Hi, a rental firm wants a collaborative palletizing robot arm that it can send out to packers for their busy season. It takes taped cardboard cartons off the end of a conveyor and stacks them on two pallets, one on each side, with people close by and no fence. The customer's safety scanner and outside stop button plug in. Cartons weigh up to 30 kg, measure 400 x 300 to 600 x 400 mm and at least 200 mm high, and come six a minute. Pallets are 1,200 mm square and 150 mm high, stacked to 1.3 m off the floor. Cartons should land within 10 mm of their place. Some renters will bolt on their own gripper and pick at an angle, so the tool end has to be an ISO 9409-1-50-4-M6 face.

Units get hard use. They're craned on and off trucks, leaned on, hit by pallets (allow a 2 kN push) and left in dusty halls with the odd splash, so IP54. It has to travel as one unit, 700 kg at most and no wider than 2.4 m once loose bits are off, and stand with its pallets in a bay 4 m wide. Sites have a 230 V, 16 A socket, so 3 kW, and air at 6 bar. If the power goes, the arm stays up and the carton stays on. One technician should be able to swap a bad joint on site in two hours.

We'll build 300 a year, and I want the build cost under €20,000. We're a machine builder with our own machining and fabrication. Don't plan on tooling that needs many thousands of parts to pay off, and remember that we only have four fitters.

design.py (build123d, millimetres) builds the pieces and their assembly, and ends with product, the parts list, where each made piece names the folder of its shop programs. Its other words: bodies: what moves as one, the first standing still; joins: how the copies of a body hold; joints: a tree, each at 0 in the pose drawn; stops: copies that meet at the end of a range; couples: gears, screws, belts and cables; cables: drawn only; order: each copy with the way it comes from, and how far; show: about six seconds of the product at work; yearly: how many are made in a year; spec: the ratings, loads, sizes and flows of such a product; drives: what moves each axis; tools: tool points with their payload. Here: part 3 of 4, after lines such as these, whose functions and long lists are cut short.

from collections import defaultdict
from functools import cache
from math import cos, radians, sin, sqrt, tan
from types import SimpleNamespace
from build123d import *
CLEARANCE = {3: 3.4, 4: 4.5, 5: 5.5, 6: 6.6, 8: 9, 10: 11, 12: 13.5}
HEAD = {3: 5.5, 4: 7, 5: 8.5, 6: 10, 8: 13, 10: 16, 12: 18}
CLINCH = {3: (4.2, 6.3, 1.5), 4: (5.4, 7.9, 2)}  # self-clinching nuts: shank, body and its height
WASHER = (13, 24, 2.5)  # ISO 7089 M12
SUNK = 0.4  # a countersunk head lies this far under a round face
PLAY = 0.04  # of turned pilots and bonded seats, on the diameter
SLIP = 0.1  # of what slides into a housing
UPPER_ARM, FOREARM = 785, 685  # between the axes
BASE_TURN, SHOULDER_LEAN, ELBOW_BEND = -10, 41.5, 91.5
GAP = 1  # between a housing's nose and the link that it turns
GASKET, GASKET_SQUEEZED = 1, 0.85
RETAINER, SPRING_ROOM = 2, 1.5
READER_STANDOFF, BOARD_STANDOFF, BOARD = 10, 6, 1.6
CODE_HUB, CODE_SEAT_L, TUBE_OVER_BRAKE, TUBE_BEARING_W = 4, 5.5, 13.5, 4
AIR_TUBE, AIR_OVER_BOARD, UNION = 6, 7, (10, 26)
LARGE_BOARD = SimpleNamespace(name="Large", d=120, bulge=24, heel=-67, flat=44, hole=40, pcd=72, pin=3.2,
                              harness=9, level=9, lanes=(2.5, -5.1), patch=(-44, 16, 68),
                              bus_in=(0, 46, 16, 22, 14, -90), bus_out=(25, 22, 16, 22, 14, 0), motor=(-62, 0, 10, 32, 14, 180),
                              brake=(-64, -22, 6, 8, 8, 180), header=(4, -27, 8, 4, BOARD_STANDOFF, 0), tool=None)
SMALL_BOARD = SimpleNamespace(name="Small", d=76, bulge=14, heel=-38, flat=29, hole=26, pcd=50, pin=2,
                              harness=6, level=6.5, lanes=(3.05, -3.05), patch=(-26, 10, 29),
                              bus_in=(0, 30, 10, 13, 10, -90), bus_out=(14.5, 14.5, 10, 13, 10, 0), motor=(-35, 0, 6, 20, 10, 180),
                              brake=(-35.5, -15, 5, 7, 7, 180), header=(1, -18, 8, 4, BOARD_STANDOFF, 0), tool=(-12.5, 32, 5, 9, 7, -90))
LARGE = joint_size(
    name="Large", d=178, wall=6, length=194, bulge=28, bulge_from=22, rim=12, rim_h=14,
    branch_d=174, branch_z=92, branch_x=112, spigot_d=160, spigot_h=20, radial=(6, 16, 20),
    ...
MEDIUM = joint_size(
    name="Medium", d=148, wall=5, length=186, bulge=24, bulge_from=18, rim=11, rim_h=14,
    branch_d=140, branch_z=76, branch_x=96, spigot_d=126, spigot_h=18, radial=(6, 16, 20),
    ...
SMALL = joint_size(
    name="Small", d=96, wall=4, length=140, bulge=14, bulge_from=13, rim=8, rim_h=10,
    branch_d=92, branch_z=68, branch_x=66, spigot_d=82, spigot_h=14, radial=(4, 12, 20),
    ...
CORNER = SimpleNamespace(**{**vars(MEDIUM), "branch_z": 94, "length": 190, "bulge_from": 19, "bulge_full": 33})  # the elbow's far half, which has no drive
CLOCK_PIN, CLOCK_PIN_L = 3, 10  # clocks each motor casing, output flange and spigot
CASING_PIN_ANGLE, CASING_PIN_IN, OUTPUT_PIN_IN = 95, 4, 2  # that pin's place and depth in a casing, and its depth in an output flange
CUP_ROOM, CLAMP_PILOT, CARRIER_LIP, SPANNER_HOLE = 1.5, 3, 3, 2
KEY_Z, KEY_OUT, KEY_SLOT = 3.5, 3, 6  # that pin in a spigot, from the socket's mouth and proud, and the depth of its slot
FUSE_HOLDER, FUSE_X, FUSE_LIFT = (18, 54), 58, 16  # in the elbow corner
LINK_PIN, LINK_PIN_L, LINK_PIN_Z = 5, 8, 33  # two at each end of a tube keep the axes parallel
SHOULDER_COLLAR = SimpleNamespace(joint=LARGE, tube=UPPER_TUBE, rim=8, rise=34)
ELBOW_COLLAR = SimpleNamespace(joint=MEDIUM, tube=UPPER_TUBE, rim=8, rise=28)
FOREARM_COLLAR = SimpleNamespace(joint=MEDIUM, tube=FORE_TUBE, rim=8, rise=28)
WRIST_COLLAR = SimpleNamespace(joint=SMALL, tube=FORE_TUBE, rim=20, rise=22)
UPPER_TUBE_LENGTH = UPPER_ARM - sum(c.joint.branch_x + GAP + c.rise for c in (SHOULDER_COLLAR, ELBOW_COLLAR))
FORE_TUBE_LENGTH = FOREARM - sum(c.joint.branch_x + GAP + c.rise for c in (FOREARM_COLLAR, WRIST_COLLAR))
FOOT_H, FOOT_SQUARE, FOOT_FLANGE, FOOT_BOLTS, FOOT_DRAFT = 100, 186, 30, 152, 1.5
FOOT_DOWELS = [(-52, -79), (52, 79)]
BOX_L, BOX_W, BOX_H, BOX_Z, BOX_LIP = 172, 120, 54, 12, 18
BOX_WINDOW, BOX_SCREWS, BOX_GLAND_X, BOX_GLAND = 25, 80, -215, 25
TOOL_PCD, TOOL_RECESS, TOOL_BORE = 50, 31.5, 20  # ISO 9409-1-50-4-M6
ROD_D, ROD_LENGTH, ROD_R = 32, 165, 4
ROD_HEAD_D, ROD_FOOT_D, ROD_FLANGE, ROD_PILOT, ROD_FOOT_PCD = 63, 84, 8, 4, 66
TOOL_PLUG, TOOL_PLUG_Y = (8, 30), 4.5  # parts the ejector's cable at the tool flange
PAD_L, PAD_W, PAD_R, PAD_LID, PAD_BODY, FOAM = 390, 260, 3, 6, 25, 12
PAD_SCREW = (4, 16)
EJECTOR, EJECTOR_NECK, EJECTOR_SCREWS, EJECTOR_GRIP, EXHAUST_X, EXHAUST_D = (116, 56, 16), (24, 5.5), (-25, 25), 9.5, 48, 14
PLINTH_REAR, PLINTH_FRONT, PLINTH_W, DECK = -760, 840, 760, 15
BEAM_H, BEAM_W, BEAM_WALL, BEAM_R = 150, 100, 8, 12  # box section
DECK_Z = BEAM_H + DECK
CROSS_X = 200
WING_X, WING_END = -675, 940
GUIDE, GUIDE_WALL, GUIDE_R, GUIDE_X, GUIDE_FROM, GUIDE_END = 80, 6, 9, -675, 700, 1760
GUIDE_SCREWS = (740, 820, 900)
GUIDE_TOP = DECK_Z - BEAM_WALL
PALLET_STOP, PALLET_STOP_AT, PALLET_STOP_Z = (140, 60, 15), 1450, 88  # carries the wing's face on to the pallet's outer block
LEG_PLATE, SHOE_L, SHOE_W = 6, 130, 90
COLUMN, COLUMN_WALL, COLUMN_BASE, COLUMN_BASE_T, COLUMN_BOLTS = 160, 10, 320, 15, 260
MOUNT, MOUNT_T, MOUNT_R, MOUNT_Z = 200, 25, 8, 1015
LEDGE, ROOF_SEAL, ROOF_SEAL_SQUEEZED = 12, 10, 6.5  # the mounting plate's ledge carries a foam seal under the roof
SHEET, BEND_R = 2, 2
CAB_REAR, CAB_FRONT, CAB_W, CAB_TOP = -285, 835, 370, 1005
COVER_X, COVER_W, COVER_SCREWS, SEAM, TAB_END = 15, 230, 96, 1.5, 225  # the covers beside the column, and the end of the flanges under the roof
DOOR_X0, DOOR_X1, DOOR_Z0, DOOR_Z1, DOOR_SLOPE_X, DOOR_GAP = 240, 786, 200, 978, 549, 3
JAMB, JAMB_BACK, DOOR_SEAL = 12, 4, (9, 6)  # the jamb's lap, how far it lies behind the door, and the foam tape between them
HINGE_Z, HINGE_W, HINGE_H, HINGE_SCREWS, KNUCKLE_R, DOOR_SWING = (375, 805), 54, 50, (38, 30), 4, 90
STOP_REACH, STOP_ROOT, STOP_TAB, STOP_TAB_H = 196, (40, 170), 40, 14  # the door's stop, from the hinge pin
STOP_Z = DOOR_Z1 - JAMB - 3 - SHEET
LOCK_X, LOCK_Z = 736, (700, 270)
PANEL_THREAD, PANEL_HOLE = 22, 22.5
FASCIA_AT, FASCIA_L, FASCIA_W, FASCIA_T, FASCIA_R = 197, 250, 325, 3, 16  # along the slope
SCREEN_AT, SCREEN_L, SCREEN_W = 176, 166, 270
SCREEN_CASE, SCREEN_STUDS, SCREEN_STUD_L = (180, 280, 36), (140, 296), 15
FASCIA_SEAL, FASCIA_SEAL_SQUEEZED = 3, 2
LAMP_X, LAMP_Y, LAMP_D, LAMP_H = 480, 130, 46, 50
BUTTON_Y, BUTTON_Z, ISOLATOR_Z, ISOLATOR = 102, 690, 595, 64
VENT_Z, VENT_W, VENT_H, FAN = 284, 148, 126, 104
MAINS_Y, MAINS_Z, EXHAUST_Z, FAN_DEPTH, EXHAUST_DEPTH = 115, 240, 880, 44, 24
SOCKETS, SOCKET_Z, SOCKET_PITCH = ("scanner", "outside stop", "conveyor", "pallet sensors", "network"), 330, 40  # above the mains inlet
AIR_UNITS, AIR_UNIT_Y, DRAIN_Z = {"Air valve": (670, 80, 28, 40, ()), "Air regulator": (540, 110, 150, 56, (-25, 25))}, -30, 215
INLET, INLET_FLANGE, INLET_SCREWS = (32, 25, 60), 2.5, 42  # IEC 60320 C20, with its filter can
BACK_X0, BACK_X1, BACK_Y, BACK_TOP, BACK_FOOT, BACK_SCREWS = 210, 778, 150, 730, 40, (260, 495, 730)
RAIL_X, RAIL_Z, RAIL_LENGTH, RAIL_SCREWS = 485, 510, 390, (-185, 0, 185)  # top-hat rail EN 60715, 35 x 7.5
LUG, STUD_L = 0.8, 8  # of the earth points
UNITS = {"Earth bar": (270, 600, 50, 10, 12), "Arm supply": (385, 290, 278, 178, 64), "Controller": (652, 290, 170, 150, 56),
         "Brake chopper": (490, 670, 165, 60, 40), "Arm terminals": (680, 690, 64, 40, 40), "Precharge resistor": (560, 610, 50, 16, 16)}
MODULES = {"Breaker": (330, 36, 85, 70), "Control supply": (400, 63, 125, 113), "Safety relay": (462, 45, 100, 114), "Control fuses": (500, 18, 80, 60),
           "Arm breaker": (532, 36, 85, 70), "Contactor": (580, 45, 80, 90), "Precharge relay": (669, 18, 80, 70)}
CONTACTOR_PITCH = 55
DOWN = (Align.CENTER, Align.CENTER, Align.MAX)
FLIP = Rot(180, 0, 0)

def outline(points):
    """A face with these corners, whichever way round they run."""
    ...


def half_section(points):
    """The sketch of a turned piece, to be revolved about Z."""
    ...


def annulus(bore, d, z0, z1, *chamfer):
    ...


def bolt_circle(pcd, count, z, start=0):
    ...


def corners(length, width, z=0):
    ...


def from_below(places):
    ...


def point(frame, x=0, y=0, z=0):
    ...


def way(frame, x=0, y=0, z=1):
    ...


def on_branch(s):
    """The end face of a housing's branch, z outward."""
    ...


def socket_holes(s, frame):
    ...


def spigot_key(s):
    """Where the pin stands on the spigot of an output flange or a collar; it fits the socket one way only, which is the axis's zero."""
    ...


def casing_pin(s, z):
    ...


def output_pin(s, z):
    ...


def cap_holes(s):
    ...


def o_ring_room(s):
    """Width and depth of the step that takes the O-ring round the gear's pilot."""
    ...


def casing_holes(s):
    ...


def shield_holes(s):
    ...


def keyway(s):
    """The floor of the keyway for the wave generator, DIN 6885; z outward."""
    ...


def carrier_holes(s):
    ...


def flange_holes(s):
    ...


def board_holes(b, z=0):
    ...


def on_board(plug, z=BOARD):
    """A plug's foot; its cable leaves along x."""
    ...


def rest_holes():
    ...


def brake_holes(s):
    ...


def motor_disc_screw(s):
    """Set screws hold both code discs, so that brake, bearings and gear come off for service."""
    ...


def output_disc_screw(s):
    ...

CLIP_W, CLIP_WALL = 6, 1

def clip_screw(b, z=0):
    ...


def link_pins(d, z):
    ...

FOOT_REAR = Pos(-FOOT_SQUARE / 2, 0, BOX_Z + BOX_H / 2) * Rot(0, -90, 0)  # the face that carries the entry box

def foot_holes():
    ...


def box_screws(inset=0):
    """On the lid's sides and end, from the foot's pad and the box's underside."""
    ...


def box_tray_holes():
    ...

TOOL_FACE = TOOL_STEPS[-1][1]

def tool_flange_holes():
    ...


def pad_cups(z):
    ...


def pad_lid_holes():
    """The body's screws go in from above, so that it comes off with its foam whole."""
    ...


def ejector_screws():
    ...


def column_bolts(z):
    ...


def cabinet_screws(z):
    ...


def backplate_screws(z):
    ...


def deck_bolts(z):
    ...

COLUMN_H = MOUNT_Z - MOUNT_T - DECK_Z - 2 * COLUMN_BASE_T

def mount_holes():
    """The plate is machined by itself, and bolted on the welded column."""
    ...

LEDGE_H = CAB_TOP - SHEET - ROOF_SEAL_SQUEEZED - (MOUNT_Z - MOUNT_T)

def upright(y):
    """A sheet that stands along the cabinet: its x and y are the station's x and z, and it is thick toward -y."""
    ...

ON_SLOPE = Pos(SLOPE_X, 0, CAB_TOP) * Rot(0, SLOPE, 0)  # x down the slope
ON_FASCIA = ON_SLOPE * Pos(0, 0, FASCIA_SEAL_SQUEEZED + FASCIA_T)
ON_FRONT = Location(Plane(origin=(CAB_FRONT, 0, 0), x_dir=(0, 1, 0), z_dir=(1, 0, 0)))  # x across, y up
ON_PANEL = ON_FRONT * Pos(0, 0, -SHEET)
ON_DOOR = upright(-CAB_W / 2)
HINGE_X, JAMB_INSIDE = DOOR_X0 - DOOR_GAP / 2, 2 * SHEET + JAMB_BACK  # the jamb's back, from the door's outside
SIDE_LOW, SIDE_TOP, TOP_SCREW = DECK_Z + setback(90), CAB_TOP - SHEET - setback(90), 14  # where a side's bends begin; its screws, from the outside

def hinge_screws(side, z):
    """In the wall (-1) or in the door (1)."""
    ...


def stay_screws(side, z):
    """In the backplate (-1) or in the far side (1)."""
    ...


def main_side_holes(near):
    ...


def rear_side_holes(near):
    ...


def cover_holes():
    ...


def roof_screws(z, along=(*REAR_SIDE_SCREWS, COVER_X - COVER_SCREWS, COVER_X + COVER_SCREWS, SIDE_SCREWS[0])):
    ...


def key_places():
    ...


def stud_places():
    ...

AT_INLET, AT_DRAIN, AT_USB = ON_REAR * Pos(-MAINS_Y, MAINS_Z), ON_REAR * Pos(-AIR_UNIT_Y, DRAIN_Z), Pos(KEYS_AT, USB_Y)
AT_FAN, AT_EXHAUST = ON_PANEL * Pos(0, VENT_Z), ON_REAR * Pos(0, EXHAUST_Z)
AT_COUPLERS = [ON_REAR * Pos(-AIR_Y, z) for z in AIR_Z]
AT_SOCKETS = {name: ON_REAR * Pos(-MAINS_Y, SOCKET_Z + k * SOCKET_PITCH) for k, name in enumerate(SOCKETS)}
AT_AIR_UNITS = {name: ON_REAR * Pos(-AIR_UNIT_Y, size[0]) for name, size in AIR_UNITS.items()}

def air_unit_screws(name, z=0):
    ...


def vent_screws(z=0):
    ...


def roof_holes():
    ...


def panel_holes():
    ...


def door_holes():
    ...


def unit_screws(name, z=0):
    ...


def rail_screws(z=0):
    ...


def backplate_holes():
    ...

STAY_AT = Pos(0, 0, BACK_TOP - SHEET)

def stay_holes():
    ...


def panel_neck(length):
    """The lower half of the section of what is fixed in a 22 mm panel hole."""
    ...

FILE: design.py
def make_drain():
    """Leads the filter's water out through the rear wall"""
    with BuildPart() as drain:
        revolve(half_section([(2, 10), (4, 10, 0.5), (4, 3), (12.5, 3, 1), (12.5, 0), *panel_neck(20)[:-1], (2, -20)]), Axis.Z)
    return drain.part


def make_grommet():
    """Reaches from under the roof up into the entry box, and grips the harness and the air tube"""
    top = MOUNT_Z + BOX_Z - CAB_TOP
    with BuildPart() as grommet:
        revolve(half_section([(10, -SHEET - 2), (15, -SHEET - 2), (15, -SHEET), (BOX_GLAND / 2 + 0.5, -SHEET), (BOX_GLAND / 2 + 0.5, 0), (17, 0),
                              (15, 4), (15, top - 4), (17, top),
                              (BOX_GLAND / 2, top), (BOX_GLAND / 2, top + SHEET), (14.5, top + SHEET), (12, top + SHEET + 3), (10, top + SHEET + 3)]),
                Axis.Z)
        with BuildSketch(Plane.XY.offset(-SHEET - 2)):
            Circle(11)
            for y, d in zip(LARGE_BOARD.lanes, (LARGE_BOARD.harness, AIR_TUBE)):
                with Locations((0, y)):
                    Circle(d / 2, mode=Mode.SUBTRACT)
        extrude(amount=12)
    return grommet.part


def make_lock_ring():
    with BuildPart() as ring:
        revolve(half_section([(PANEL_THREAD / 2, 0), (15, 0), (15, 5, 1.5), (PANEL_THREAD / 2, 5)]), Axis.Z)
    return ring.part


def make_lock_body():
    with BuildPart() as body:
        revolve(half_section([(7, 5), (PANEL_THREAD / 2, 5), (PANEL_THREAD / 2, -SHEET), (14, -SHEET), (14, -16), (4, -16), (4, -4), (7, -4)]),
                Axis.Z)
    return body.part


def make_lock_cam():
    """Insert, spindle and the cam, whose toe has a ramp all round that draws the door onto its seal."""
    toe = -JAMB_INSIDE
    with BuildPart() as cam:
        revolve(half_section([(0, 4), (6.9, 4), (6.9, -3.9), (3.95, -3.9), (3.95, -16.1), (9, -16.1), (9, -19), (0, -19)]), Axis.Z)
        extrude(Plane.XZ * outline([(0, -19), (41, -19), (41, -16.1), (0, -16.1)]), 8, both=True)
        for z, length, width in ((-19, 14, 22), (toe - 3.5, 14, 22), (toe, 2, 3)):
            with BuildSketch(Pos(44, 0, z)):
                Rectangle(length, width)
        loft(ruled=True)
        with Locations((0, 0, 4)):
            Box(2.5, 10, 3, align=DOWN, mode=Mode.SUBTRACT)
    return cam.part


def hinge_plate(side):
    """A butt hinge's plate on the wall (-1) or the door (1), about its pin; the cabinet lies toward +y."""
    with BuildPart() as plate:
        with BuildSketch(Plane.XZ.offset(-KNUCKLE_R)):
            RectangleRounded(HINGE_W, HINGE_H, 4)
            with GridLocations(*HINGE_SCREWS, 2, 2):
                Circle(CLEARANCE[4] / 2, mode=Mode.SUBTRACT)
        extrude(amount=SHEET)
        split(bisect_by=Plane.YZ.offset(side * (KNUCKLE_R + 0.3)), keep=Keep.TOP if side > 0 else Keep.BOTTOM)
    return plate.part


def knuckle(side, z0, z1):
    with BuildPart() as eye:
        with BuildSketch(Plane.XY.offset(z0)):
            Circle(KNUCKLE_R)
            with Locations((side * KNUCKLE_R, KNUCKLE_R - SHEET / 2)):
                Rectangle(2 * KNUCKLE_R, SHEET)
        extrude(amount=z1 - z0)
    return eye.part


def make_hinge_bracket():
    """The fixed half, with the outer knuckles and the pin."""
    with BuildPart() as bracket:
        add([hinge_plate(-1), knuckle(-1, -HINGE_H / 2, -HINGE_H / 5), knuckle(-1, HINGE_H / 5 + 0.4, HINGE_H / 2)])
        Cylinder(KNUCKLE_R / 2 - SLIP, HINGE_H + 2)
    return bracket.part


def make_hinge_leaf():
    with BuildPart() as leaf:
        add([hinge_plate(1), knuckle(1, -HINGE_H / 5, HINGE_H / 5)])
        Cylinder((KNUCKLE_R - SLIP) / 2, HINGE_H, mode=Mode.SUBTRACT)
    return leaf.part


# ---------------------------------------------------------------- standard fasteners
KEY = {3: 2.5, 4: 3, 5: 4, 6: 5, 8: 6, 10: 8, 12: 10}

def make_screw(kind, m, length):
    r, tip = m / 2, 0.12 * m
    head = {"ISO4762": [(r, 0), (HEAD[m] / 2, 0), (HEAD[m] / 2, m, 0.08 * m), (0, m)], "ISO10642": [(r, -0.62 * m), (1.12 * m, 0), (0, 0)],
            "ISO7380": [(r, 0), (0.95 * m, 0), (0.95 * m, 0.1 * m), (0.8 * m, 0.32 * m), (0.42 * m, 0.55 * m), (0, 0.55 * m)]}[kind]
    with BuildPart() as screw:
        revolve(half_section([(0, -length), (r, -length, tip), *head]), Axis.Z)
        with BuildSketch(Plane.XY.offset(head[-1][1])):
            RegularPolygon(KEY[m] / 2 * (1 if kind == "ISO4762" else 0.8), 6, major_radius=False)
        extrude(amount=-0.55 * m if kind == "ISO4762" else -0.33 * m, mode=Mode.SUBTRACT)
    return screw.part


def make_set_screw():
    with BuildPart() as screw:
        revolve(half_section([(0, -CODE_HUB), (1.5, -CODE_HUB, 0.36), (1.5, 0), (0, 0)]), Axis.Z)
        with BuildSketch():
            RegularPolygon(0.75, 6, major_radius=False)
        extrude(amount=-1.5, mode=Mode.SUBTRACT)
    return screw.part


def make_pin(d, length):
    with BuildPart() as pin:
        revolve(half_section([(0, 0), (d / 2, 0, 0.4), (d / 2, length, 0.4), (0, length)]), Axis.Z)
    return pin.part


def make_washer():
    with BuildPart() as washer:
        revolve(annulus(*WASHER[:2], 0, WASHER[2]), Axis.Z)
    return washer.part


def make_clinch_nut(m):
    shank, body, height = CLINCH[m]
    with BuildPart() as nut:
        revolve(half_section([(m / 2, -0.9), (shank / 2, -0.9), (shank / 2, 0), (body / 2, 0), (body / 2, height), (m / 2, height)]), Axis.Z)
    return nut.part


def make_nut():
    with BuildPart() as nut:
        with BuildSketch():
            RegularPolygon(3.5, 6, major_radius=False)
            Circle(2, mode=Mode.SUBTRACT)
        extrude(amount=3.2)
    return nut.part


# ================================================================ where each copy sits, on which body, and when it goes in
places, bodies, joins, fasteners = defaultdict(list), {"station": []}, [], {}
HERE = Pos()


def fit(piece, at, body="station"):
    places[piece].append(at)
    bodies.setdefault(body, []).append(copy := f"{piece}-{len(places[piece])}")
    return copy


def join(how, first, *others):
    joins.extend([first, other, how] for other in others)


def put(copies, frame, travel, x=0, y=0, z=1):
    """A step of assembly: these come in along an axis of the frame."""
    return {"put": [copies] if isinstance(copies, str) else list(copies), "from": way(frame, x, y, z), "travel": travel}


def group(name, steps, frame, travel, **axis):
    return [{"group": name, "steps": steps}, put(f"@{name}", frame, travel, **axis)]


def screws(kind, m, length, frame, seats, body="station"):
    """Screws on these seats; those that are driven the same way make one step."""
    piece = {"ISO4762": "Cap screw", "ISO10642": "Countersunk screw", "ISO7380": "Button screw"}[kind] + f" M{m}x{length}"
    fasteners[piece] = f"{kind} M{m}x{length}"
    alike = defaultdict(list)
    for seat in seats:
        alike[tuple(way(frame * seat))].append(fit(piece, frame * seat, body))
    return [{"put": copies, "from": list(axis), "travel": length + 3} for axis, copies in alike.items()]


def seats(holes):
    """Where the heads bear in a set of clearance holes."""
    return [at * Pos(0, 0, -(holes.counterbore[1] if holes.counterbore else SUNK * bool(holes.countersink))) for at in holes.places]


def bolts(length, frame, places_on):
    """M12 cap screws on washers."""
    washers = [fit("Washer M12", frame * at) for at in places_on]
    return [put(washers, frame, 10), *screws("ISO4762", 12, length, frame, [at * Pos(0, 0, WASHER[2]) for at in places_on])]


def with_nuts(piece, at, *sets, body="station"):
    """Presses self-clinching nuts into a sheet; gives the sheet and the steps of its group."""
    sheet, ways = fit(piece, at, body), defaultdict(list)
    for holes in sets:
        for seat in (at * hole * Pos(0, 0, -SHEET) * FLIP for hole in holes.places):
            ways[tuple(way(seat))].append(nut := fit(f"Clinch nut M{holes.nut}", seat, body))
            join("press", nut, sheet)
    return sheet, [{"put": [sheet]}, *[{"put": nuts, "from": list(axis), "travel": 5} for axis, nuts in ways.items()]]


# Where the earth wires end; z runs along the stud and y along the wire
EARTH_POINTS = {"deck": Pos(185, 60, DECK_Z) * Rot(0, 0, -90), "shell": ON_DOOR * Pos(DOOR_X0 + 90, DOOR_Z0 - 2, -JAMB_INSIDE) * Rot(0, 180, -90),
                "door": ON_DOOR * Pos(DOOR_X0 + 45, 420, -SHEET) * Rot(0, 180, 0)}


def earthed(place, owner, body="station"):
    """A welded stud, and the lock washer, lug and nut that go on it in turn."""
    names = ("Earth stud", "Earth lock washer", "Earth lug", "Nut M4")
    stack = [fit(name, EARTH_POINTS[place] * Pos(0, 0, k * LUG), body) for k, name in enumerate(names)]
    join("weld", stack[0], owner)  # stud welded
    return stack


def socket(s, face, owner, body, band=None):
    """The radial screws of the socket whose end face is this frame, and the band over them."""
    steps = screws("ISO10642", *s.radial[:2], face, seats(socket_holes(s, HERE)), body)
    copy = fit(band or f"{s.name} band", face, body)
    join("press", copy, owner)  # stretched on
    return steps + [{"put": [copy], "in_place": "opened"}]


def taking(s):
    """From a housing to the output that its branch takes."""
    return on_branch(s) * Pos(0, 0, GAP)


def axis(name, s, at, housing_body, out, out_body):
    return SimpleNamespace(name=name, s=s, at=at, body=housing_body, out=out, out_body=out_body, rotor=f"{name} rotor")


FOOT_AT = Pos(0, 0, MOUNT_Z)
J1 = axis("base", LARGE, FOOT_AT * Pos(0, 0, FOOT_H + GAP) * Rot(0, 0, BASE_TURN - 90), "shoulder", FOOT_AT * Pos(0, 0, FOOT_H + GAP), "station")
J2 = axis("shoulder", LARGE, J1.at * taking(LARGE) * Rot(0, 0, 180 + SHOULDER_LEAN), "upper arm", J1.at * taking(LARGE), "shoulder")
ELBOW_AT = J2.at * Pos(UPPER_ARM, 0, LARGE.branch_z - MEDIUM.branch_z) * Rot(0, 0, 180)
J3 = axis("elbow", MEDIUM, ELBOW_AT, "upper arm", ELBOW_AT * Rot(0, 0, ELBOW_BEND - 180), "forearm")
CORNER_AT = J3.out * Pos(0, 0, -GAP) * FLIP
WRIST_AT = CORNER_AT * Pos(FOREARM, 0, CORNER.branch_z - SMALL.branch_z) * Rot(0, 0, 180)
WRIST_PITCH = SHOULDER_LEAN + ELBOW_BEND - 270  # keeps the tool upright
J4 = axis("wrist 1", SMALL, WRIST_AT, "forearm", WRIST_AT * Rot(0, 0, WRIST_PITCH), "wrist")
J5 = axis("wrist 2", SMALL, J4.out * taking(SMALL).inverse(), "wrist", J4.out * taking(SMALL).inverse() * Rot(0, 0, -90), "wrist head")
J6 = axis("wrist 3", SMALL, J5.out * taking(SMALL).inverse(), "wrist head", J5.out * taking(SMALL).inverse() * Rot(0, 0, -BASE_TURN), "tool")
AXES = [J1, J2, J3, J4, J5, J6]
TOOL_AT = J6.out * Pos(0, 0, -GAP) * FLIP
PAD_AT = TOOL_AT * Pos(0, 0, TOOL_FACE + ROD_LENGTH) * FLIP  # the top of the pad's lid
PAD_BODY_Z = -PAD_LID - GASKET_SQUEEZED - PAD_BODY


def capped(s, at, body):
    cap_at = at * Pos(0, 0, s.length + GASKET_SQUEEZED)
    gasket = fit(f"{s.name} gasket", at * Pos(0, 0, s.length + (GASKET_SQUEEZED - GASKET) / 2), body)
    return [put(gasket, at, 20), put(fit(f"{s.name} cap", cap_at, body), at, 30),
            *screws("ISO4762", *s.cap_screw, cap_at, seats(cap_holes(s)[0]), body)]


def air_corner(s):
    """Where the air tube turns down between the motor casing and the housing's wall."""
    return s.casing_d / 2 + AIR_TUBE / 2 + 0.3, s.board.lanes[1], s.board_top + AIR_OVER_BOARD


def union_place(s):
    x, y, z = air_corner(s)
    return Pos(x / 2, y, z)


def keyed(s, at, owner, body):
    """Presses the pin into a spigot; gives the step."""
    pin = fit("Clocking pin", at * spigot_key(s) * Pos(0, 0, KEY_OUT - CLOCK_PIN_L), body)
    join("press", pin, owner)
    return put(pin, at, 15, x=1, z=0)


def set_screw(at, holes, body):
    return put(fit("Set screw M3x4", at * holes.places[0] * Pos(0, 0, -PLAY / 2), body), at, 10, x=1, z=0)


def built_actuator(j):
    """Motor, brake, wave generator, cable tube and code discs, as they are built on the bench; gives the steps.
    Brake disc and wave generator are each pressed on by their hub, with the shaft's other end, still bare, on the anvil."""
    s, at = j.s, j.at
    fixed = lambda piece, z=0, size=s.name: fit(f"{size} {piece}", at * Pos(0, 0, z), j.body)
    spun = lambda piece, z=0, size=s.name: fit(f"{size} {piece}", at * Pos(0, 0, z), j.rotor)
    driven = lambda piece, z=0: fit(f"{s.name} {piece}", j.out * Pos(0, 0, z), j.out_body)
    casing, seal, j.stator = fixed("motor casing"), fixed("lip seal", s.seal_z), fixed("stator")
    shaft, j.magnets, circlip, tube_seal = spun("rotor shaft"), spun("rotor"), spun("circlip", s.front_bearing_z), spun("tube seal", s.wave_from)
    front, rear = ([fixed("bearing outer", z), spun("bearing inner", z)] for z in (s.front_bearing_z, s.rear_bearing_z))
    steady = [make(f"tube bearing {ring}", s.shaft_end - TUBE_BEARING_W) for make, ring in ((spun, "outer"), (driven, "inner"))]
    brake = [make(piece, size="Base" if j is J1 else s.name) for make, piece in ((fixed, "brake"), (spun, "brake disc"))]
    j.wave, key = spun("wave generator"), fit(f"Key {s.key[0]}x{s.key[1]}", at * keyway(s), j.rotor)
    clamp, tube, bush = driven("cup clamp"), driven("cable tube"), driven("edge bush", -GAP - CLAMP_PILOT)
    pin = fit("Clocking pin", at * casing_pin(s, s.seat_z - CASING_PIN_IN), j.body)
    cup_pin = fit("Clocking pin", j.out * output_pin(s, CLOCK_PIN_L - GAP - OUTPUT_PIN_IN), j.out_body)
    join("snap", circlip, shaft)
    join("press", casing, seal, pin)
    join("glue", casing, j.stator)
    join("press", shaft, front[1], rear[1], j.wave, brake[1], tube_seal, steady[0])
    join("glue", shaft, j.magnets)
    join("glue", tube, clamp)
    join("press", clamp, cup_pin, bush)
    return [
        {"put": [casing]}, put(pin, at, 20), put(front, at, s.casing_end), put(fixed("retainer", s.web_z), at, s.casing_end),
        *screws("ISO7380", 3, 6, at, bolt_circle(s.retainer_pcd, 3, s.web_z + RETAINER), j.body), put(j.stator, at, s.casing_end),
        *group(j.rotor, [{"put": [shaft]}, put(j.magnets, at, s.length), put(rear, at, s.length), put(steady, at, 20), put(tube_seal, at, 20, z=-1)],
               at, s.length),
        put(circlip, at, s.gear_to, z=-1), put(seal, at, s.gear_to, z=-1),
        put(fixed("wave spring", s.rear_bearing_z + s.bearing_w), at, 60), put(fixed("end shield"), at, 60),
        *screws("ISO4762", *s.shield_screw, at, seats(shield_holes(s)[0]), j.body), put(brake, at, 50),
        *screws("ISO4762", *s.brake_screw, at, seats(brake_holes(s)[0]), j.body),
        {"put": [key], "path": [way(at, x=s.key[0], z=0), way(at, z=-20)]}, put(j.wave, at, 30, z=-1),
        put(spun("motor code disc"), at, 20), set_screw(at, motor_disc_screw(s), j.rotor),
        *group(f"{j.name} tube", [{"put": [clamp]}, put([cup_pin, bush], at, 20, z=-1), put(tube, at, 30)], at, s.length, z=-1),
        put(driven("output code disc"), at, 20), set_screw(j.out, output_disc_screw(s), j.out_body)]


def built_gear(j):
    """The greased cup and circular spline slide over the wave generator while the rotor is turned; the output follows in its bearing. Gives the steps."""
    s, at = j.s, j.at
    fixed = lambda piece, z=0: fit(f"{s.name} {piece}", at * Pos(0, 0, z), j.body)
    driven = lambda piece, z=0: fit(f"{s.name} {piece}", j.out * Pos(0, 0, z), j.out_body)
    j.spline, j.flexspline, output, sleeve = fixed("circular spline"), driven("flexspline"), driven("output flange"), fixed("bearing sleeve")
    bearing = [fixed("output bearing outer", s.cross_z), driven("output bearing inner", s.cross_z)]
    on_the_bench = [{"put": [sleeve]}, put(bearing, at, 40), put(output, at, 40, z=-1), put(driven("bearing nut"), at, 30)]
    return [put(fixed("O-ring", s.gear_to + o_ring_room(s)[1] / 2), at, 70, z=-1), put([j.spline, j.flexspline], at, 70, z=-1),
            put(fixed("gear carrier"), at, 60, z=-1), *screws("ISO4762", *s.gear_screw[:2], at, seats(*carrier_holes(s)), j.body),
            *group(f"{j.name} output", on_the_bench, at, 50, z=-1),
            *screws("ISO4762", *s.out_screw[:2], j.out, seats(flange_holes(s)[0]), j.out_body), keyed(s, j.out, output, j.out_body)]


def built_board(j):
    """The encoder reader and the drive board, on the brake; gives the steps."""
    s, b, at = j.s, j.s.board, j.at
    board_at = at * Pos(0, 0, s.board_z)
    board, reader = fit(f"{b.name} drive board", board_at, j.body), fit(f"{b.name} encoder reader", at * Pos(0, 0, s.reader_z), j.body)
    sockets = [(f"{b.name} {name} plug", plug) for name, plug in (("bus", b.bus_in), ("bus", b.bus_out), ("motor", b.motor), ("brake", b.brake))]
    plugs = [fit(piece, board_at * on_board(plug), j.body) for piece, plug in sockets + [("Tool plug", b.tool)] * bool(b.tool)]
    join("solder", board, *plugs)
    standoffs = lambda length, z: put([fit(f"Standoff M3x{length}", at * hole, j.body) for hole in board_holes(b, z)], at, 70)
    steps, rest_at = [], at * Pos(0, 0, s.brake_end)
    if b is LARGE_BOARD:
        steps += [put(fit("Board rest", rest_at, j.body), at, 70), *screws("ISO4762", 3, 12, rest_at, seats(*rest_holes()), j.body)]
    steps += [standoffs(READER_STANDOFF, s.brake_end), put(reader, at, 70), standoffs(BOARD_STANDOFF, s.reader_z + BOARD),
              *group(f"{j.name} board", [{"put": [board]}, put(plugs, at, 20)], at, 70)]
    heads = board_holes(b, BOARD)
    if j is not J6:  # no harness passes the last joint
        steps.append(put(fit(f"{b.name} harness clip", board_at * Pos(0, 0, BOARD), j.body), at, 50))
        heads[1] = clip_screw(b, BOARD + CLIP_WALL)
    steps += screws("ISO7380", 3, 6, board_at, heads, j.body)
    if not b.tool:
        steps.append(put(fit("Air union", at * union_place(s) * Rot(0, 90, 0), j.body), at, 40))
    pad = fit(f"{b.name} heat pad", board_at * Pos(0, 0, BOARD), j.body)
    join("glue", pad, board)  # by its adhesive face
    return steps + [put(pad, at, 40)]


def built_joint(j):
    """Puts an actuator in its housing, with its lead folded into the notch, adds gear and board, and closes the cap; gives the steps."""
    s, at = j.s, j.at
    j.housing = fit(f"{s.name} housing", at, j.body)
    return [{"put": [j.housing]}, *group(f"{j.name} actuator", built_actuator(j), at, s.length, z=-1),
            *screws("ISO4762", *s.casing_screw[:2], at, seats(casing_holes(s)[0]), j.body), *built_gear(j), *built_board(j), *capped(s, at, j.body)]


def built_link(name, at, body, length, first, last):
    """A tube bonded and pinned onto its two collars, from the branch whose output frame is given."""
    tube = fit(f"{name} tube", at * Pos(0, 0, first[1].rise), body)
    steps = [{"put": [tube]}]
    for (piece, c), end in ((first, at), (last, at * Pos(0, 0, first[1].rise + length + last[1].rise) * FLIP)):
        collar = fit(piece, end, body)
        join("glue", tube, collar)
        steps += [put(collar, end, 60, z=-1), keyed(c.joint, end, collar, body)]
        for seat in link_pins(c.tube, c.rise + LINK_PIN_Z):
            pin = fit("Link pin", end * seat * Pos(0, 0, -LINK_PIN_L - 0.1), body)
            join("press", pin, collar, tube)
            steps.append(put(pin, end * seat, 15))
    return group(f"{name} link", steps, at, 40)


AT_FUSE = CORNER_AT * Pos(FUSE_X, -LARGE_BOARD.lanes[0], CORNER.branch_z + FUSE_LIFT) * Rot(0, 90, 0)
AT_TOOL_UNION = TOOL_AT * Pos(0, -SMALL_BOARD.lanes[1], TOOL_FACE - UNION[1] / 2)
AT_TOOL_PLUG = TOOL_AT * Pos(0, -TOOL_PLUG_Y, TOOL_FACE + TOOL_PLUG[1] / 2 + 2)


def built_arm():
    foot, box_at = fit("Foot", FOOT_AT), FOOT_AT * Pos(-FOOT_SQUARE / 2, 0, BOX_Z)
    dowels = [fit("Foot dowel", FOOT_AT * Pos(*xy, -10)) for xy in FOOT_DOWELS]
    join("press", "Mounting plate-1", *dowels)
    (tray, tray_steps), grommet = with_nuts("Box tray", box_at, *box_tray_holes()), fit("Grommet", Pos(BOX_GLAND_X, 0, CAB_TOP))
    bush = fit("Box bush", FOOT_AT * FOOT_REAR * Pos(0, 0, SHEET))
    join("snap", grommet, tray, "Roof-1")
    join("snap", bush, foot)
    steps = [put(dowels, HERE, 30), put(foot, HERE, 30), *bolts(50, FOOT_AT, seats(foot_holes()[0])), *group("tray", tray_steps, HERE, 120),
             *screws("ISO4762", 6, 12, FOOT_AT, [at * Pos(0, 0, SHEET) for at in foot_holes()[3].places]), put(bush, HERE, 30, x=-1, z=0),
             put(grommet, HERE, 100),
             put(fit("Box lid", box_at * Pos(0, 0, BOX_H - SHEET)), HERE, 70), *screws("ISO7380", 3, 6, box_at, box_screws())]
    steps += group("base joint", built_joint(J1), J1.at, 40) + socket(LARGE, FOOT_AT * Pos(0, 0, FOOT_H), foot, "station", "Foot band")
    on = lambda j: socket(j.s, j.at * on_branch(j.s), j.housing, j.body)
    steps += group("shoulder joint", built_joint(J2), J2.at, 40) + on(J1)
    steps += built_link("Upper arm", J2.at * taking(LARGE), "upper arm", UPPER_TUBE_LENGTH, ("Shoulder collar", SHOULDER_COLLAR),
                        ("Elbow collar", ELBOW_COLLAR)) + on(J2)
    steps += group("elbow joint", built_joint(J3), J3.at, 40, x=-1, z=0) + on(J3)
    corner = fit("Elbow corner", CORNER_AT, "forearm")
    steps += [put(corner, CORNER_AT, 40), *socket(MEDIUM, CORNER_AT * FLIP, corner, "forearm", "Elbow band"),
              put(fit("Wrist fuse", AT_FUSE, "forearm"), AT_FUSE, 90), *capped(CORNER, CORNER_AT, "forearm")]
    steps += built_link("Forearm", CORNER_AT * taking(CORNER), "forearm", FORE_TUBE_LENGTH, ("Forearm collar", FOREARM_COLLAR),
                        ("Wrist collar", WRIST_COLLAR))
    steps += socket(MEDIUM, CORNER_AT * on_branch(CORNER), corner, "forearm")
    for j in (J4, J5, J6):
        steps += group(f"{j.name} joint", built_joint(j), j.at, 30, x=-1, z=0) + on(j)
    return steps


def built_tool():
    tool, pin = fit("Tool flange", TOOL_AT, "tool"), fit("Tool dowel", TOOL_AT * Pos(TOOL_PCD / 2, 0, TOOL_FACE - 6), "tool")
    head_at, lid_at, body_at = TOOL_AT * Pos(0, 0, TOOL_FACE), PAD_AT * Pos(0, 0, -PAD_LID), PAD_AT * Pos(0, 0, PAD_BODY_Z)
    ejector_at = lid_at * Pos(0, 0, -GASKET_SQUEEZED)
    body, foam = fit("Pad body", body_at, "tool"), fit("Foam", body_at * Pos(0, 0, -FOAM), "tool")
    valves = [fit("Check valve", body_at * at, "tool") for at in pad_cups(0)]
    join("press", tool, pin)
    join("press", body, *valves)
    join("glue", body, foam)  # adhesive backing
    return [put(tool, TOOL_AT, 30), *socket(SMALL, TOOL_AT * FLIP, tool, "tool"), put(pin, TOOL_AT, 20),
            *screws("ISO7380", 3, 6, TOOL_AT, tool_flange_holes()[2].places, "tool"),
            put([fit("Air union", AT_TOOL_UNION, "tool"), fit("Tool connector", AT_TOOL_PLUG, "tool")], TOOL_AT, 40),
            put(fit("Rod", head_at, "tool"), TOOL_AT, 50), *screws("ISO4762", 6, 16, head_at, bolt_circle(TOOL_PCD, 4, ROD_FLANGE, 45), "tool"),
            put(fit("Pad lid", lid_at, "tool"), TOOL_AT, 20),
            *screws("ISO4762", 5, 12, lid_at, from_below(bolt_circle(ROD_FOOT_PCD, 6, 0, 30)), "tool"),
            put(fit("Pad gasket", lid_at * Pos(0, 0, -(GASKET + GASKET_SQUEEZED) / 2), "tool"), TOOL_AT, 30),
            put(fit("Ejector", ejector_at, "tool"), TOOL_AT, 20),
            *screws("ISO4762", 4, 16, ejector_at, from_below([Pos(x, y, -EJECTOR_GRIP) for x, y in ejector_screws()]), "tool"),
            *group("pad", [{"put": [body]}, put(valves, TOOL_AT, 20), put(foam, TOOL_AT, 20)], TOOL_AT, 30),
            *screws("ISO10642", *PAD_SCREW, lid_at, seats(pad_lid_holes()[0]), "tool")]


def built_plinth():
    middle, z = (PLINTH_REAR + PLINTH_FRONT) / 2, BEAM_H / 2
    sides = [fit("Side beam", Pos(middle, 0, z) * Rot(0, 0, a) * Pos(0, (BEAM_W - PLINTH_W) / 2)) for a in (0, 180)]
    ends = [fit("End beam", Pos(x, 0, z) * Rot(0, 0, a)) for x, a in ((PLINTH_FRONT - BEAM_W / 2, 90), (PLINTH_REAR + BEAM_W / 2, -90))]
    crosses = [fit("Cross beam", Pos(x, 0, z) * Rot(0, 0, 90)) for x in (-CROSS_X, CROSS_X)]
    deck = fit("Deck", Pos(0, 0, BEAM_H))
    wings = [fit("Wing", Pos(WING_X, 0, DECK_Z - BEAM_W / 2) * Rot(0, 0, a)) for a in (-90, 90)]
    plates = [fit("Wing plate", Pos(WING_X, side * WING_END, DECK_Z - BEAM_W / 2) * Rot(90, 0, 0) * Pos(0, 0, -LEG_PLATE * (side < 0)))
              for side in (-1, 1)]
    for side, wing, plate in zip(sides, wings, plates):  # MIG
        join("weld", side, *ends, *crosses, wing)
        join("weld", wing, plate)
    join("weld", deck, *sides, *ends, *crosses)
    stud, *earth = earthed("deck", deck)
    steps = group("plinth", [{"put": [sides[0]]}, put(ends + crosses, HERE, 150, y=1, z=0), put(sides[1], HERE, 150, y=1, z=0), put(deck, HERE, 50),
                             *[put(copy, HERE, 50, y=y, z=0) for pair in (wings, plates) for copy, y in zip(pair, (-1, 1))],
                             put(stud, HERE, 20)], HERE, 50)
    steps += [put(copy, HERE, 20) for copy in earth]
    for k, a in enumerate((-90, 90)):
        at = Pos(GUIDE_X, 0, 0) * Rot(0, 0, a)
        guide, post = fit("Guide", at * Pos(0, 0, GUIDE_TOP - GUIDE / 2)), fit("Guide post", at * Pos(GUIDE_END - GUIDE / 2, 0, LEG_PLATE))
        plate = fit("Guide end plate", at * Pos(GUIDE_END, 0, (GUIDE_TOP + LEG_PLATE) / 2) * Rot(0, 90, 0))
        shoe = fit("Guide shoe", at * Pos(GUIDE_END + (LEG_PLATE - GUIDE) / 2, (-1) ** k * (GUIDE - SHOE_L + 10) / 2))
        stop = fit("Pallet stop", Pos(GUIDE_X + GUIDE / 2, (2 * k - 1) * PALLET_STOP_AT, PALLET_STOP_Z))
        join("weld", post, guide, shoe)
        join("weld", plate, guide, shoe)
        join("weld", stop, guide)
        steps += group(f"guide {k + 1}", [{"put": [shoe]}, put(post, at, 20), put(guide, at, 20), put(plate, at, 20, x=1, z=0),
                                          put(stop, HERE, 20, x=1, z=0)], at, 300, x=1, z=0)
        steps += screws("ISO7380", 6, 16, at, [Pos(x, 0, DECK_Z) for x in GUIDE_SCREWS])
    base, column = fit("Column base", Pos(0, 0, DECK_Z)), fit("Column", Pos(0, 0, DECK_Z + COLUMN_BASE_T))
    cap, mount_at = fit("Column cap", Pos(0, 0, DECK_Z + COLUMN_BASE_T + COLUMN_H)), Pos(0, 0, MOUNT_Z - MOUNT_T)
    join("weld", column, base, cap)
    mount, seal = fit("Mounting plate", mount_at), fit("Roof seal", mount_at * Pos(0, 0, LEDGE_H + (ROOF_SEAL_SQUEEZED - ROOF_SEAL) / 2))
    join("glue", seal, mount)  # by its adhesive face
    steps += group("pedestal", [{"put": [base]}, put(column, HERE, 20), put(cap, HERE, 20)], HERE, 50)
    return [*steps, *bolts(30, HERE, column_bolts(DECK_Z + COLUMN_BASE_T)), put(mount, HERE, 20),
            *screws("ISO4762", 12, 30, mount_at, seats(mount_holes()[2])), put(seal, HERE, 40), *screws("ISO7380", 10, 12, HERE, deck_bolts(DECK_Z))]


ON_BACKPLATE = upright(BACK_Y)


def built_backplate():
    _, steps = with_nuts("Backplate", upright(BACK_Y + SHEET), *backplate_holes())
    steps = group("backplate", steps, HERE, 50) + screws("ISO7380", 6, 12, HERE, backplate_screws(DECK_Z + SHEET))
    steps += group("stay", with_nuts("Backplate stay", STAY_AT, *stay_holes())[1], HERE, 50) + screws("ISO7380", 4, 8, ON_BACKPLATE, stay_screws(-1, 0))
    rail_at = ON_BACKPLATE * Pos(RAIL_X, RAIL_Z)
    rail = fit("Rail", rail_at)
    steps += [put(rail, ON_BACKPLATE, 50), *screws("ISO7380", 4, 6, ON_BACKPLATE, rail_screws(1))]
    for x, name in sorted([(size[0], name) for name, size in MODULES.items()] + [(MODULES["Contactor"][0] + CONTACTOR_PITCH, "Contactor")]):
        module = fit(name, ON_BACKPLATE * Pos(x, RAIL_Z))
        join("clamp", module, rail)  # by its own sprung clip
        steps.append({"put": [module], "path": [[RAIL_X + RAIL_LENGTH / 2 + 40 - x, 0, 0], [0, -300, 0]]})
    steps.append(put([fit(name, ON_BACKPLATE) for name in UNITS], ON_BACKPLATE, 150))
    return steps + screws("ISO7380", 4, 6, ON_BACKPLATE, [at for name in UNITS for at in unit_screws(name, 2)])


HINGE_AT = Pos(HINGE_X, -CAB_W / 2 - KNUCKLE_R, 0)
LOCKS = ("upper lock", "lower lock")


def from_inside(copies, frame, travel):
    """A step for what goes onto the shell from within, through its open bottom."""
    return {"put": copies, "path": [way(frame, z=-travel), [0, 0, -CAB_TOP]]}


def built_door(jamb):
    """The door is hung almost fully open: its stop goes in under the jamb and is lifted behind it. Gives the steps."""
    door, steps = with_nuts("Door", ON_DOOR * Pos(0, 0, -SHEET), *door_holes(), body="door")
    rib = fit("Door rib", ON_DOOR * Pos((DOOR_X0 + DOOR_X1) / 2, (DOOR_Z0 + DOOR_Z1) / 2, -SHEET) * FLIP, "door")
    stop, (stud, *earth) = fit("Door stop", HINGE_AT * Pos(0, 0, STOP_Z), "door"), earthed("door", door, "door")
    seal = fit("Door seal", ON_DOOR * Pos(0, 0, -SHEET - (JAMB_BACK + DOOR_SEAL[1]) / 2))
    join("weld", door, rib, stop)
    join("glue", seal, jamb)  # by its adhesive face
    steps += [put(copies, ON_DOOR, 30, z=-1) for copies in ([rib, stop, stud], *earth)]
    steps = [put(seal, ON_DOOR, 20), {"group": "door", "steps": steps},
             {"put": ["@door"], "turn": {"at": point(HINGE_AT), "axis": [0, 0, -1], "angle": DOOR_SWING - 10}, "path": [[0, 0, -STOP_TAB_H], [0, -150, 0]]}]
    for z in HINGE_Z:
        steps.append(put([fit("Hinge bracket", HINGE_AT * Pos(0, 0, z)), fit("Hinge leaf", HINGE_AT * Pos(0, 0, z), "door")], ON_DOOR, 20))
    steps += screws("ISO7380", 4, 8, ON_DOOR, hinge_screws(-1, SHEET)) + screws("ISO7380", 4, 8, ON_DOOR, hinge_screws(1, SHEET), "door")
    for lock, z in zip(LOCKS, LOCK_Z):
        at = ON_DOOR * Pos(LOCK_X, z)
        steps += [from_inside([fit("Lock body", at, "door"), fit("Lock cam", at, lock)], at, 60), put(fit("Lock ring", at, "door"), at, 20)]
    return steps

def built_cabinet():
    half = CAB_W / 2
    sheet_at = {True: upright(SHEET - half), False: upright(half)}
    far, far_steps = with_nuts("Far side", sheet_at[False], main_side_holes(False)[0])
    near, near_steps = with_nuts("Near side", sheet_at[True], main_side_holes(True)[0])
    rears = [with_nuts(f"{name} rear side", sheet_at[on_near], rear_side_holes(on_near)[0]) for name, on_near in (("Near", True), ("Far", False))]
    roof, roof_steps = with_nuts("Roof", Pos(0, 0, CAB_TOP - SHEET), *roof_holes())
    front, (panel, panel_steps) = fit("Front", ON_PANEL), with_nuts("Front panel", ON_PANEL * Pos(0, 0, -SHEET), *panel_holes())
    spacer, jamb = fit("Jamb spacer", ON_DOOR * Pos(0, 0, SHEET - JAMB_INSIDE)), fit("Jamb", ON_DOOR * Pos(0, 0, -JAMB_INSIDE))
    join("weld", roof, far, near, front, *[sheet for sheet, _ in rears])  # TIG corner seams, ground flush
    join("weld", front, far, near, panel)
    join("weld", spacer, near, jamb)
    for (sheet, own_steps), (ahead, side) in zip([(near, near_steps), (far, far_steps), *rears], ((1, -1), (1, 1), (-1, -1), (-1, 1))):
        origin = (COVER_X + ahead * (COVER_W + SEAM) / 2, side * (half - SHEET), (SIDE_LOW + SIDE_TOP) / 2)
        post = fit("Seam post", Location(Plane(origin, x_dir=(ahead, 0, 0), z_dir=(0, -side, 0))))
        join("weld", sheet, post)
        own_steps.append(put(post, HERE, 40, y=-side, z=0))
    stud, *earth = earthed("shell", jamb)
    wall = [*near_steps, *[put(copy, ON_DOOR, 30, z=-1) for copy in (spacer, jamb, stud)]]
    steps = [*far_steps, *group("roof", roof_steps, ON_DOOR, 50),
             *group("front", [*panel_steps, put(front, ON_FRONT, 50)], HERE, CAB_TOP, z=-1), *group("door side", wall, ON_DOOR, 50),
             *group("near rear side", rears[0][1], ON_DOOR, 60), *group("far rear side", rears[1][1], ON_DOOR, 60, z=-1)]
    steps += [from_inside([copy], EARTH_POINTS["shell"] * FLIP, 60) for copy in earth] + built_door(jamb)
    fascia, studs = fit("Fascia", ON_FASCIA * Pos(0, 0, -FASCIA_T)), [fit("Stud", ON_FASCIA * at * FLIP) for at in stud_places()]
    seal = fit("Fascia seal", ON_SLOPE * Pos(0, 0, (FASCIA_SEAL_SQUEEZED - FASCIA_SEAL) / 2))
    join("press", fascia, *studs)
    join("glue", seal, fascia)  # by its adhesive face
    screen_at, stack = ON_SLOPE * Pos(SCREEN_AT, 0, -SHEET), SHEET + FASCIA_SEAL_SQUEEZED + FASCIA_T
    steps += group("fascia", [{"put": [fascia]}, put(studs, ON_SLOPE, 20), put(seal, ON_SLOPE, 20, z=-1)], ON_SLOPE, 20)
    steps += [from_inside([fit("Screen", screen_at)], ON_SLOPE, 150),
              from_inside([fit("Nut M4", screen_at * at * FLIP) for at in corners(*SCREEN_STUDS, -2)], ON_SLOPE, 150)]
    fittings = [("Stop button" if k == 0 else "Button", ON_FASCIA * at, stack) for k, at in enumerate(key_places())]
    fittings += [("USB socket", ON_FASCIA * AT_USB, stack)] + [("Button", ON_PANEL * Pos(y, BUTTON_Z), SHEET) for y in (-BUTTON_Y, BUTTON_Y)]
    fittings += [("Lamp base", Pos(LAMP_X, y, CAB_TOP), SHEET) for y in (-LAMP_Y, LAMP_Y)]
    fittings += [(piece, at, SHEET) for piece, at in zip(("Air coupler", "Air outlet", "Drain"), (*AT_COUPLERS, AT_DRAIN))]
    fittings += [("Signal socket", at, SHEET) for at in AT_SOCKETS.values()]
    for piece, at, grip in fittings:
        copies = [fit(piece, at)] + ([fit("Lamp dome", at * Pos(0, 0, LAMP_H / 2))] if piece == "Lamp base" else [])
        steps += [put(copies, at, 50), from_inside([fit("Panel nut", at * Pos(0, 0, -grip) * FLIP)], at, 60)]
    for name, at in AT_AIR_UNITS.items():
        steps += [from_inside([fit(name, at * Pos(0, 0, -SHEET))], at, 45), *screws("ISO7380", 4, 8, at, air_unit_screws(name))]
    at = ON_PANEL * Pos(0, ISOLATOR_Z)
    steps += [put([fit("Isolator plate", at), fit("Isolator knob", at * Pos(0, 0, 10), "isolator")], at, 30),
              from_inside([fit("Isolator", at * Pos(0, 0, -SHEET))], at, 40)]
    steps += [put(fit("Mains inlet", AT_INLET), AT_INLET, 70),
              *screws("ISO7380", 3, 6, AT_INLET, [Pos(side * INLET_SCREWS / 2, 0, INLET_FLANGE) for side in (1, -1)])]
    for piece, at in (("Filter fan", AT_FAN), ("Exhaust filter", AT_EXHAUST)):
        steps += [put(fit(piece, at), at, 60), *screws("ISO7380", 4, 6, at, vent_screws(2))]
    steps = group("cabinet", steps, HERE, CAB_TOP)
    for k, turn in enumerate((0, 180)):
        at = Pos(COVER_X, 0, 0) * Rot(0, 0, turn) * sheet_at[True]
        steps += group(f"cover {k + 1}", with_nuts("Column cover", at, cover_holes()[0])[1], at, 60)
    steps += screws("ISO7380", 4, 8, HERE, roof_screws(CAB_TOP)) + screws("ISO7380", 6, 12, HERE, cabinet_screws(DECK_Z + SHEET))
    return steps + screws("ISO7380", 4, 8, sheet_at[False], from_below(stay_screws(1, 0)))


order = built_plinth() + built_backplate() + built_cabinet() + built_arm() + built_tool()


# ================================================================ cables and air
def via(body, frame, *points):
    return [(body, Vector(*point(frame, *p))) for p in points]


def laid(d, finish, route):
    """A cable along these corners, each rounded to three diameters."""
    through = []
    for k, (body, p) in enumerate(route):
        before = (p - route[k - 1][1]).normalized() if k else (route[1][1] - p).normalized()
        after = (route[k + 1][1] - p).normalized() if k + 1 < len(route) else before
        turn = before.get_angle(after)
        reach = 3 * d * tan(radians(turn / 2))
        marks = [(p, (before + after).normalized())] if turn < 12 else [(p - before * reach, before), (p + after * reach, after)]
        through += [[body, [round(v, 2) for v in at], [round(v, 4) for v in heading]] for at, heading in marks]
    return {"d": d, "finish": finish, "through": through}


HARNESS, AIR = 0, 1  # their lanes in the cable tubes


def plug_level(s):
    return s.board_top + s.board.level


def mouth(plug, z):
    """Where a cable enters a plug."""
    return point(on_board(plug, z), plug[2] / 2)


def up_the_tube(j, lane):
    """From the output's face up the cable tube, where harness and air tube wind round each other as the joint turns."""
    s, turned = j.s, (j.out.inverse() * j.at).orientation.Z
    y, rise = s.board.lanes[lane], (s.brake_z - s.gear_to) / 4
    return [mark for k in range(5)
            for mark in via(j.body if k > 2 else j.out_body, j.out * Rot(0, 0, turned * k / 4), (0, y, s.gear_to + k * rise))]


def tube_to_board(j):
    return up_the_tube(j, HARNESS) + via(j.body, j.at, (0, j.s.board.lanes[HARNESS], plug_level(j.s)), mouth(j.s.board.bus_in, plug_level(j.s)))


def board_to_branch(j):
    """Down between the motor casing and the housing's wall."""
    s, b = j.s, j.s.board
    (_, y, z), r, lane = mouth(b.bus_out, plug_level(s)), (s.casing_d + b.harness) / 2 + 0.3, b.lanes[HARNESS]
    return via(j.body, j.at, mouth(b.bus_out, z), (sqrt(r ** 2 - y ** 2), y, z), (r + 1.5, lane, s.branch_z), (s.branch_x + 5, lane, s.branch_z))


def air_past(j):
    """From the cable tube over the board, and out by the branch."""
    s = j.s
    x, y, z = air_corner(s)
    return up_the_tube(j, AIR) + via(j.body, j.at, (0, y, z), (x, y, z), (x, y, s.branch_z), (s.branch_x + 5, y, s.branch_z))


def round_the_corner(lane, lift, to):
    y = -LARGE_BOARD.lanes[lane]
    return via("forearm", CORNER_AT, (0, y, CORNER.branch_z + lift), (to, y, CORNER.branch_z + lift))


def into_the_foot(lane):
    y, z = LARGE_BOARD.lanes[lane], MOUNT_Z + BOX_Z + BOX_H / 2
    return via("station", HERE, (BOX_GLAND_X, y, 860), (BOX_GLAND_X, y, z), (0, y, z))


def down_the_rod(y):
    return via("tool", J6.out, *[(0, y, -GAP - TOOL_FACE - z) for z in (-UNION[1] - 4, 0, ROD_LENGTH + PAD_LID + GASKET_SQUEEZED)])


def to_the_ejector():
    x, y, z = mouth(SMALL_BOARD.tool, SMALL.board_top + SMALL_BOARD.tool[4] / 2)
    over = via(J6.body, J6.at, (x, y, z), (x, y - 9, z), (0, SMALL_BOARD.lanes[HARNESS], z))
    return over + up_the_tube(J6, HARNESS)[::-1] + down_the_rod(TOOL_PLUG_Y)


def motor_leads(j):
    """They rise in the bulge, past the board's edge, and turn into their plugs from above it."""
    s, b = j.s, j.s.board
    out, thin = Vector(b.heel, b.brake[1]).normalized() * (s.brake_d / 2), 2.5

    def lead(d, finish, start, plug):
        x, y, z = mouth(plug, s.board_top + plug[4] / 2)
        return laid(d, finish, via(j.body, j.at, start, (x - 3 * d, y, start[2]), (x - 3 * d, y, z), (x, y, z)))
    return [lead(s.lead, "orange plastic", (3 - s.stator_d / 2, 0, s.lead_z), b.motor),
            lead(thin, "black plastic", (out.X, out.Y, s.brake_z + 10), b.brake)]


def terminal(name, side, dx=0, depth=24):
    """On the top (1) or the bottom (-1) of a unit on the backplate."""
    x, z, _, h, _ = UNITS[name] if name in UNITS else (MODULES[name][0], RAIL_Z, *MODULES[name][1:])
    return (x + dx, BACK_Y - depth, z + side * h / 2)


def across(a, level, b):
    """From one terminal up or down to a level, along it, and to another."""
    return [a, (*a[:2], level), (*b[:2], level), b]


def to_the_shell(a, level, frame, depth, lead=40):
    """From a terminal to the back of something on the shell."""
    end, near = point(frame, 0, 0, -depth), point(frame, 0, 0, -depth - lead)
    return [a, (*a[:2], level), (a[0], 10, level), (*near[:2], level), *[near] * (abs(near[2] - level) > 1), end]


def straight_to(a, level, frame, depth, lead):
    """From a terminal to something on the shell that lies close in front of it."""
    return [a, (*a[:2], level), point(frame, 0, 0, -depth - lead), point(frame, 0, 0, -depth)]


def to_the_rear(a, level, end, past):
    """From a terminal, past the column on one side of it, to a point that faces forward in the rear bay."""
    return [a, (*a[:2], level), (a[0], 10, level), (140, 10, level), (140, past, level), (-110, past, level), (-170, *end[1:]), end]


def cores(d, colours, points):
    """Wires side by side along one way in the cabinet."""
    wires = []
    for k, colour in enumerate(colours):
        aside = Vector(1, -1, 1) * (d + 1.5) * (k - (len(colours) - 1) / 2)
        way_on = [Vector(*p) + aside for p in points]
        for end, near in ((0, 1), (-1, -2)):
            heading = (way_on[near] - way_on[end]).normalized()
            way_on[end] -= heading * aside.dot(heading)
        wires.append(laid(d, f"{colour} plastic", [("station", p) for p in way_on]))
    return wires


def earth_wiring():
    """From the bar to the inlet, the two supplies, the deck, the shell and the door."""
    top, low = ([terminal("Earth bar", side, dx, 7) for dx in (-16, 0, 16)] for side in (1, -1))
    deck, shell, door = (point(EARTH_POINTS[place], 0, 14, 2 * LUG + 2.4) for place in ("deck", "shell", "door"))
    routes = [[point(AT_INLET, 0, -6, -INLET[2]), (170, MAINS_Y, MAINS_Z - 6), (170, 110, 500), (low[0][0], 110, 500), (*low[0][:2], 550), low[0]],
              across(low[2], 420, terminal("Arm supply", 1, -75, 7)), across(top[2], 630, terminal("Control supply", 1, -20, 12)),
              [low[1], (*low[1][:2], 560), (low[1][0], deck[1], 560), (low[1][0], *deck[1:]), deck],
              [top[0], (*top[0][:2], 650), (285, 50, 650), (285, 50, shell[2]), (285, *shell[1:]), shell]]
    to_the_door = via("station", HERE, top[1], (*top[1][:2], 670), (top[1][0], -140, 670),
                      (top[1][0], -140, 600)) + via("door", HERE, (door[0] + 30, -135, 540), (*door[:2], 470), door)
    return [laid(3.5, "green plastic", route) for route in [via("station", HERE, *points) for points in routes] + [to_the_door]]


def air_port(name, x, y, face):
    """On an air unit's top (1), bottom (-1) or inward face (0)."""
    _, _, h, depth, _ = AIR_UNITS[name]
    return point(AT_AIR_UNITS[name], x, face * h / 2 if face else y, -SHEET - (y if face else depth))


def power_wiring():
    """Diameter, colours and way of the mains, the 48 V and the 24 V."""
    t, mains, direct, plus, minus = terminal, ("brown", "blue"), ("red", "black"), ("red",), ("black",)
    return [
        (3.5, mains, [point(AT_INLET, 0, 3, -INLET[2]), (150, MAINS_Y, MAINS_Z + 3), (150, 0, 300), (150, 0, ISOLATOR_Z + 12),
                      point(ON_PANEL, 0, ISOLATOR_Z + 12, -48)]),
        (3.5, mains, to_the_shell(t("Breaker", 1), ISOLATOR_Z - 12, ON_PANEL * Pos(-14, ISOLATOR_Z - 12), 48)),
        (3.5, mains, [t("Breaker", -1), t("Arm supply", 1, -55)]),
        (2.5, mains, across(t("Breaker", -1, 0, 44), 425, t("Control supply", -1, -10, 44))),
        (7, plus, across(t("Arm supply", 1, 100), 425, t("Arm breaker", -1))),
        (7, plus, across(t("Arm breaker", 1), 580, t("Contactor", 1))),
        (7, plus, across(t("Contactor", -1), 440, t("Contactor", -1, CONTACTOR_PITCH))),
        (7, plus, across(t("Contactor", 1, CONTACTOR_PITCH - 21), 615, t("Arm terminals", -1, -22))),
        (2.5, plus, across(t("Contactor", -1, CONTACTOR_PITCH + 15, 12), 450, t("Precharge relay", -1, 0, 12))),
        (2.5, plus, across(t("Precharge relay", 1, 0, 9), 586, t("Precharge resistor", -1, 18, 9))),
        (2.5, plus, across(t("Precharge resistor", -1, -18, 9), 570, t("Contactor", 1, CONTACTOR_PITCH + 15, 9))),
        (7, minus, [t("Arm supply", 1, 120, 40), (505, 110, 405), (702, 110, 405), (702, 126, 620), t("Arm terminals", -1, 22)]),
        (3.5, direct, across(t("Arm terminals", 1, -22, 14), 730, t("Brake chopper", 1, 60, 14))),
        (2, plus, across(t("Arm supply", 1, 80, 14), 440, t("Control fuses", -1, 0, 14))),
        (3, direct, across(t("Control supply", -1, 10, 54), 392, t("Controller", 1, -50, 40))),
        (2, direct, across(t("Control supply", 1, 15), 590, t("Safety relay", 1, -14))),
        (2, direct, to_the_shell(t("Controller", 1, 70, 50), 385, ON_PANEL * Pos(FAN / 2 - 8, VENT_Z + FAN / 2 - 8), 44, 20))]


def safety_wiring():
    """The stop's two channels, the coils and mirror contacts, the GATE and HOLD lines, and the guiding button's two contacts."""
    t, stop, lines = terminal, ("yellow", "orange"), ("purple", "pink")
    guiding, rear = ON_PANEL * Pos(-BUTTON_Y, BUTTON_Z), lambda name: point(AT_SOCKETS[name], z=-24)
    return [
        (2, stop * 2, to_the_shell(t("Safety relay", 1, 5, 80), 715, ON_FASCIA * key_places()[0], 36, 30)),
        (2, stop * 2, across(t("Safety relay", -1, 8, 70), 432, t("Contactor", -1, 0, 64))),
        (2, stop * 2, across(t("Safety relay", -1, -8, 70), 415, t("Contactor", -1, CONTACTOR_PITCH, 64))),
        (2, stop * 2, across(t("Safety relay", -1, 0, 46), 445, t("Precharge relay", -1, 0, 46))),
        (2, ("white", "grey"), across(t("Safety relay", -1, 14, 92), 400, t("Controller", 1, -76, 52))),
        (2, lines, across(t("Control fuses", 1, 0, 14), 590, t("Safety relay", 1, 14, 14))),
        (2, lines, across(t("Safety relay", 1, 14, 56), 625, t("Arm terminals", -1, -4, 30))),
        (2, stop * 2, to_the_shell(t("Safety relay", 1, -12, 91), 640, guiding, 36, 25)),
        (5, ("yellow",), to_the_rear(t("Safety relay", -1, -2, 91), 410, rear("scanner"), 100)),
        (5, ("yellow",), to_the_rear(t("Safety relay", -1, -14, 91), 420, rear("outside stop"), 100))]


def signal_wiring():
    t, top, signal, direct = terminal, ON_FASCIA, ("white", "grey"), ("red", "black")
    runs = [(2, signal, [t("Controller", 1, 36, 14), t("Arm terminals", -1, 8, 14)]),
            (2, direct + signal, to_the_shell(t("Controller", 1, 76, 46), 760, ON_SLOPE * Pos(SCREEN_AT, 0), SCREEN_CASE[2] + SHEET)),
            (4, ("grey",), straight_to(t("Controller", 1, 82, 30), 712, top * AT_USB, 28, 30)),
            (1.5, signal, straight_to(t("Controller", 1, 82, 14), BUTTON_Z, ON_PANEL * Pos(BUTTON_Y, BUTTON_Z), 36, 25))]
    runs += [(1.5, signal, to_the_shell(t("Controller", 1, 42 + 6 * k, 50), 690 + 5 * k, top * key, 36, 30))
             for k, key in enumerate(key_places()[1:])]
    runs += [(1.5, direct, to_the_shell(t("Controller", 1, 30 + 6 * k, 50), 820 + 6 * k, Pos(LAMP_X, y, CAB_TOP), 18))
             for k, y in enumerate((-LAMP_Y, LAMP_Y))]
    runs += [(5, ("grey",), to_the_rear(t("Controller", 1, -38 + 8 * k, 50), 392 + 6 * k, point(AT_SOCKETS[name], z=-24), 108 + 6 * k))
             for k, name in enumerate(SOCKETS[2:])]
    return runs + [(4, ("black",), to_the_rear(t("Controller", 1, -8 + 8 * k, 50), 436 - 6 * k, air_port(name, 25, 0, 0), -100))
                   for k, name in enumerate(AIR_UNITS)]
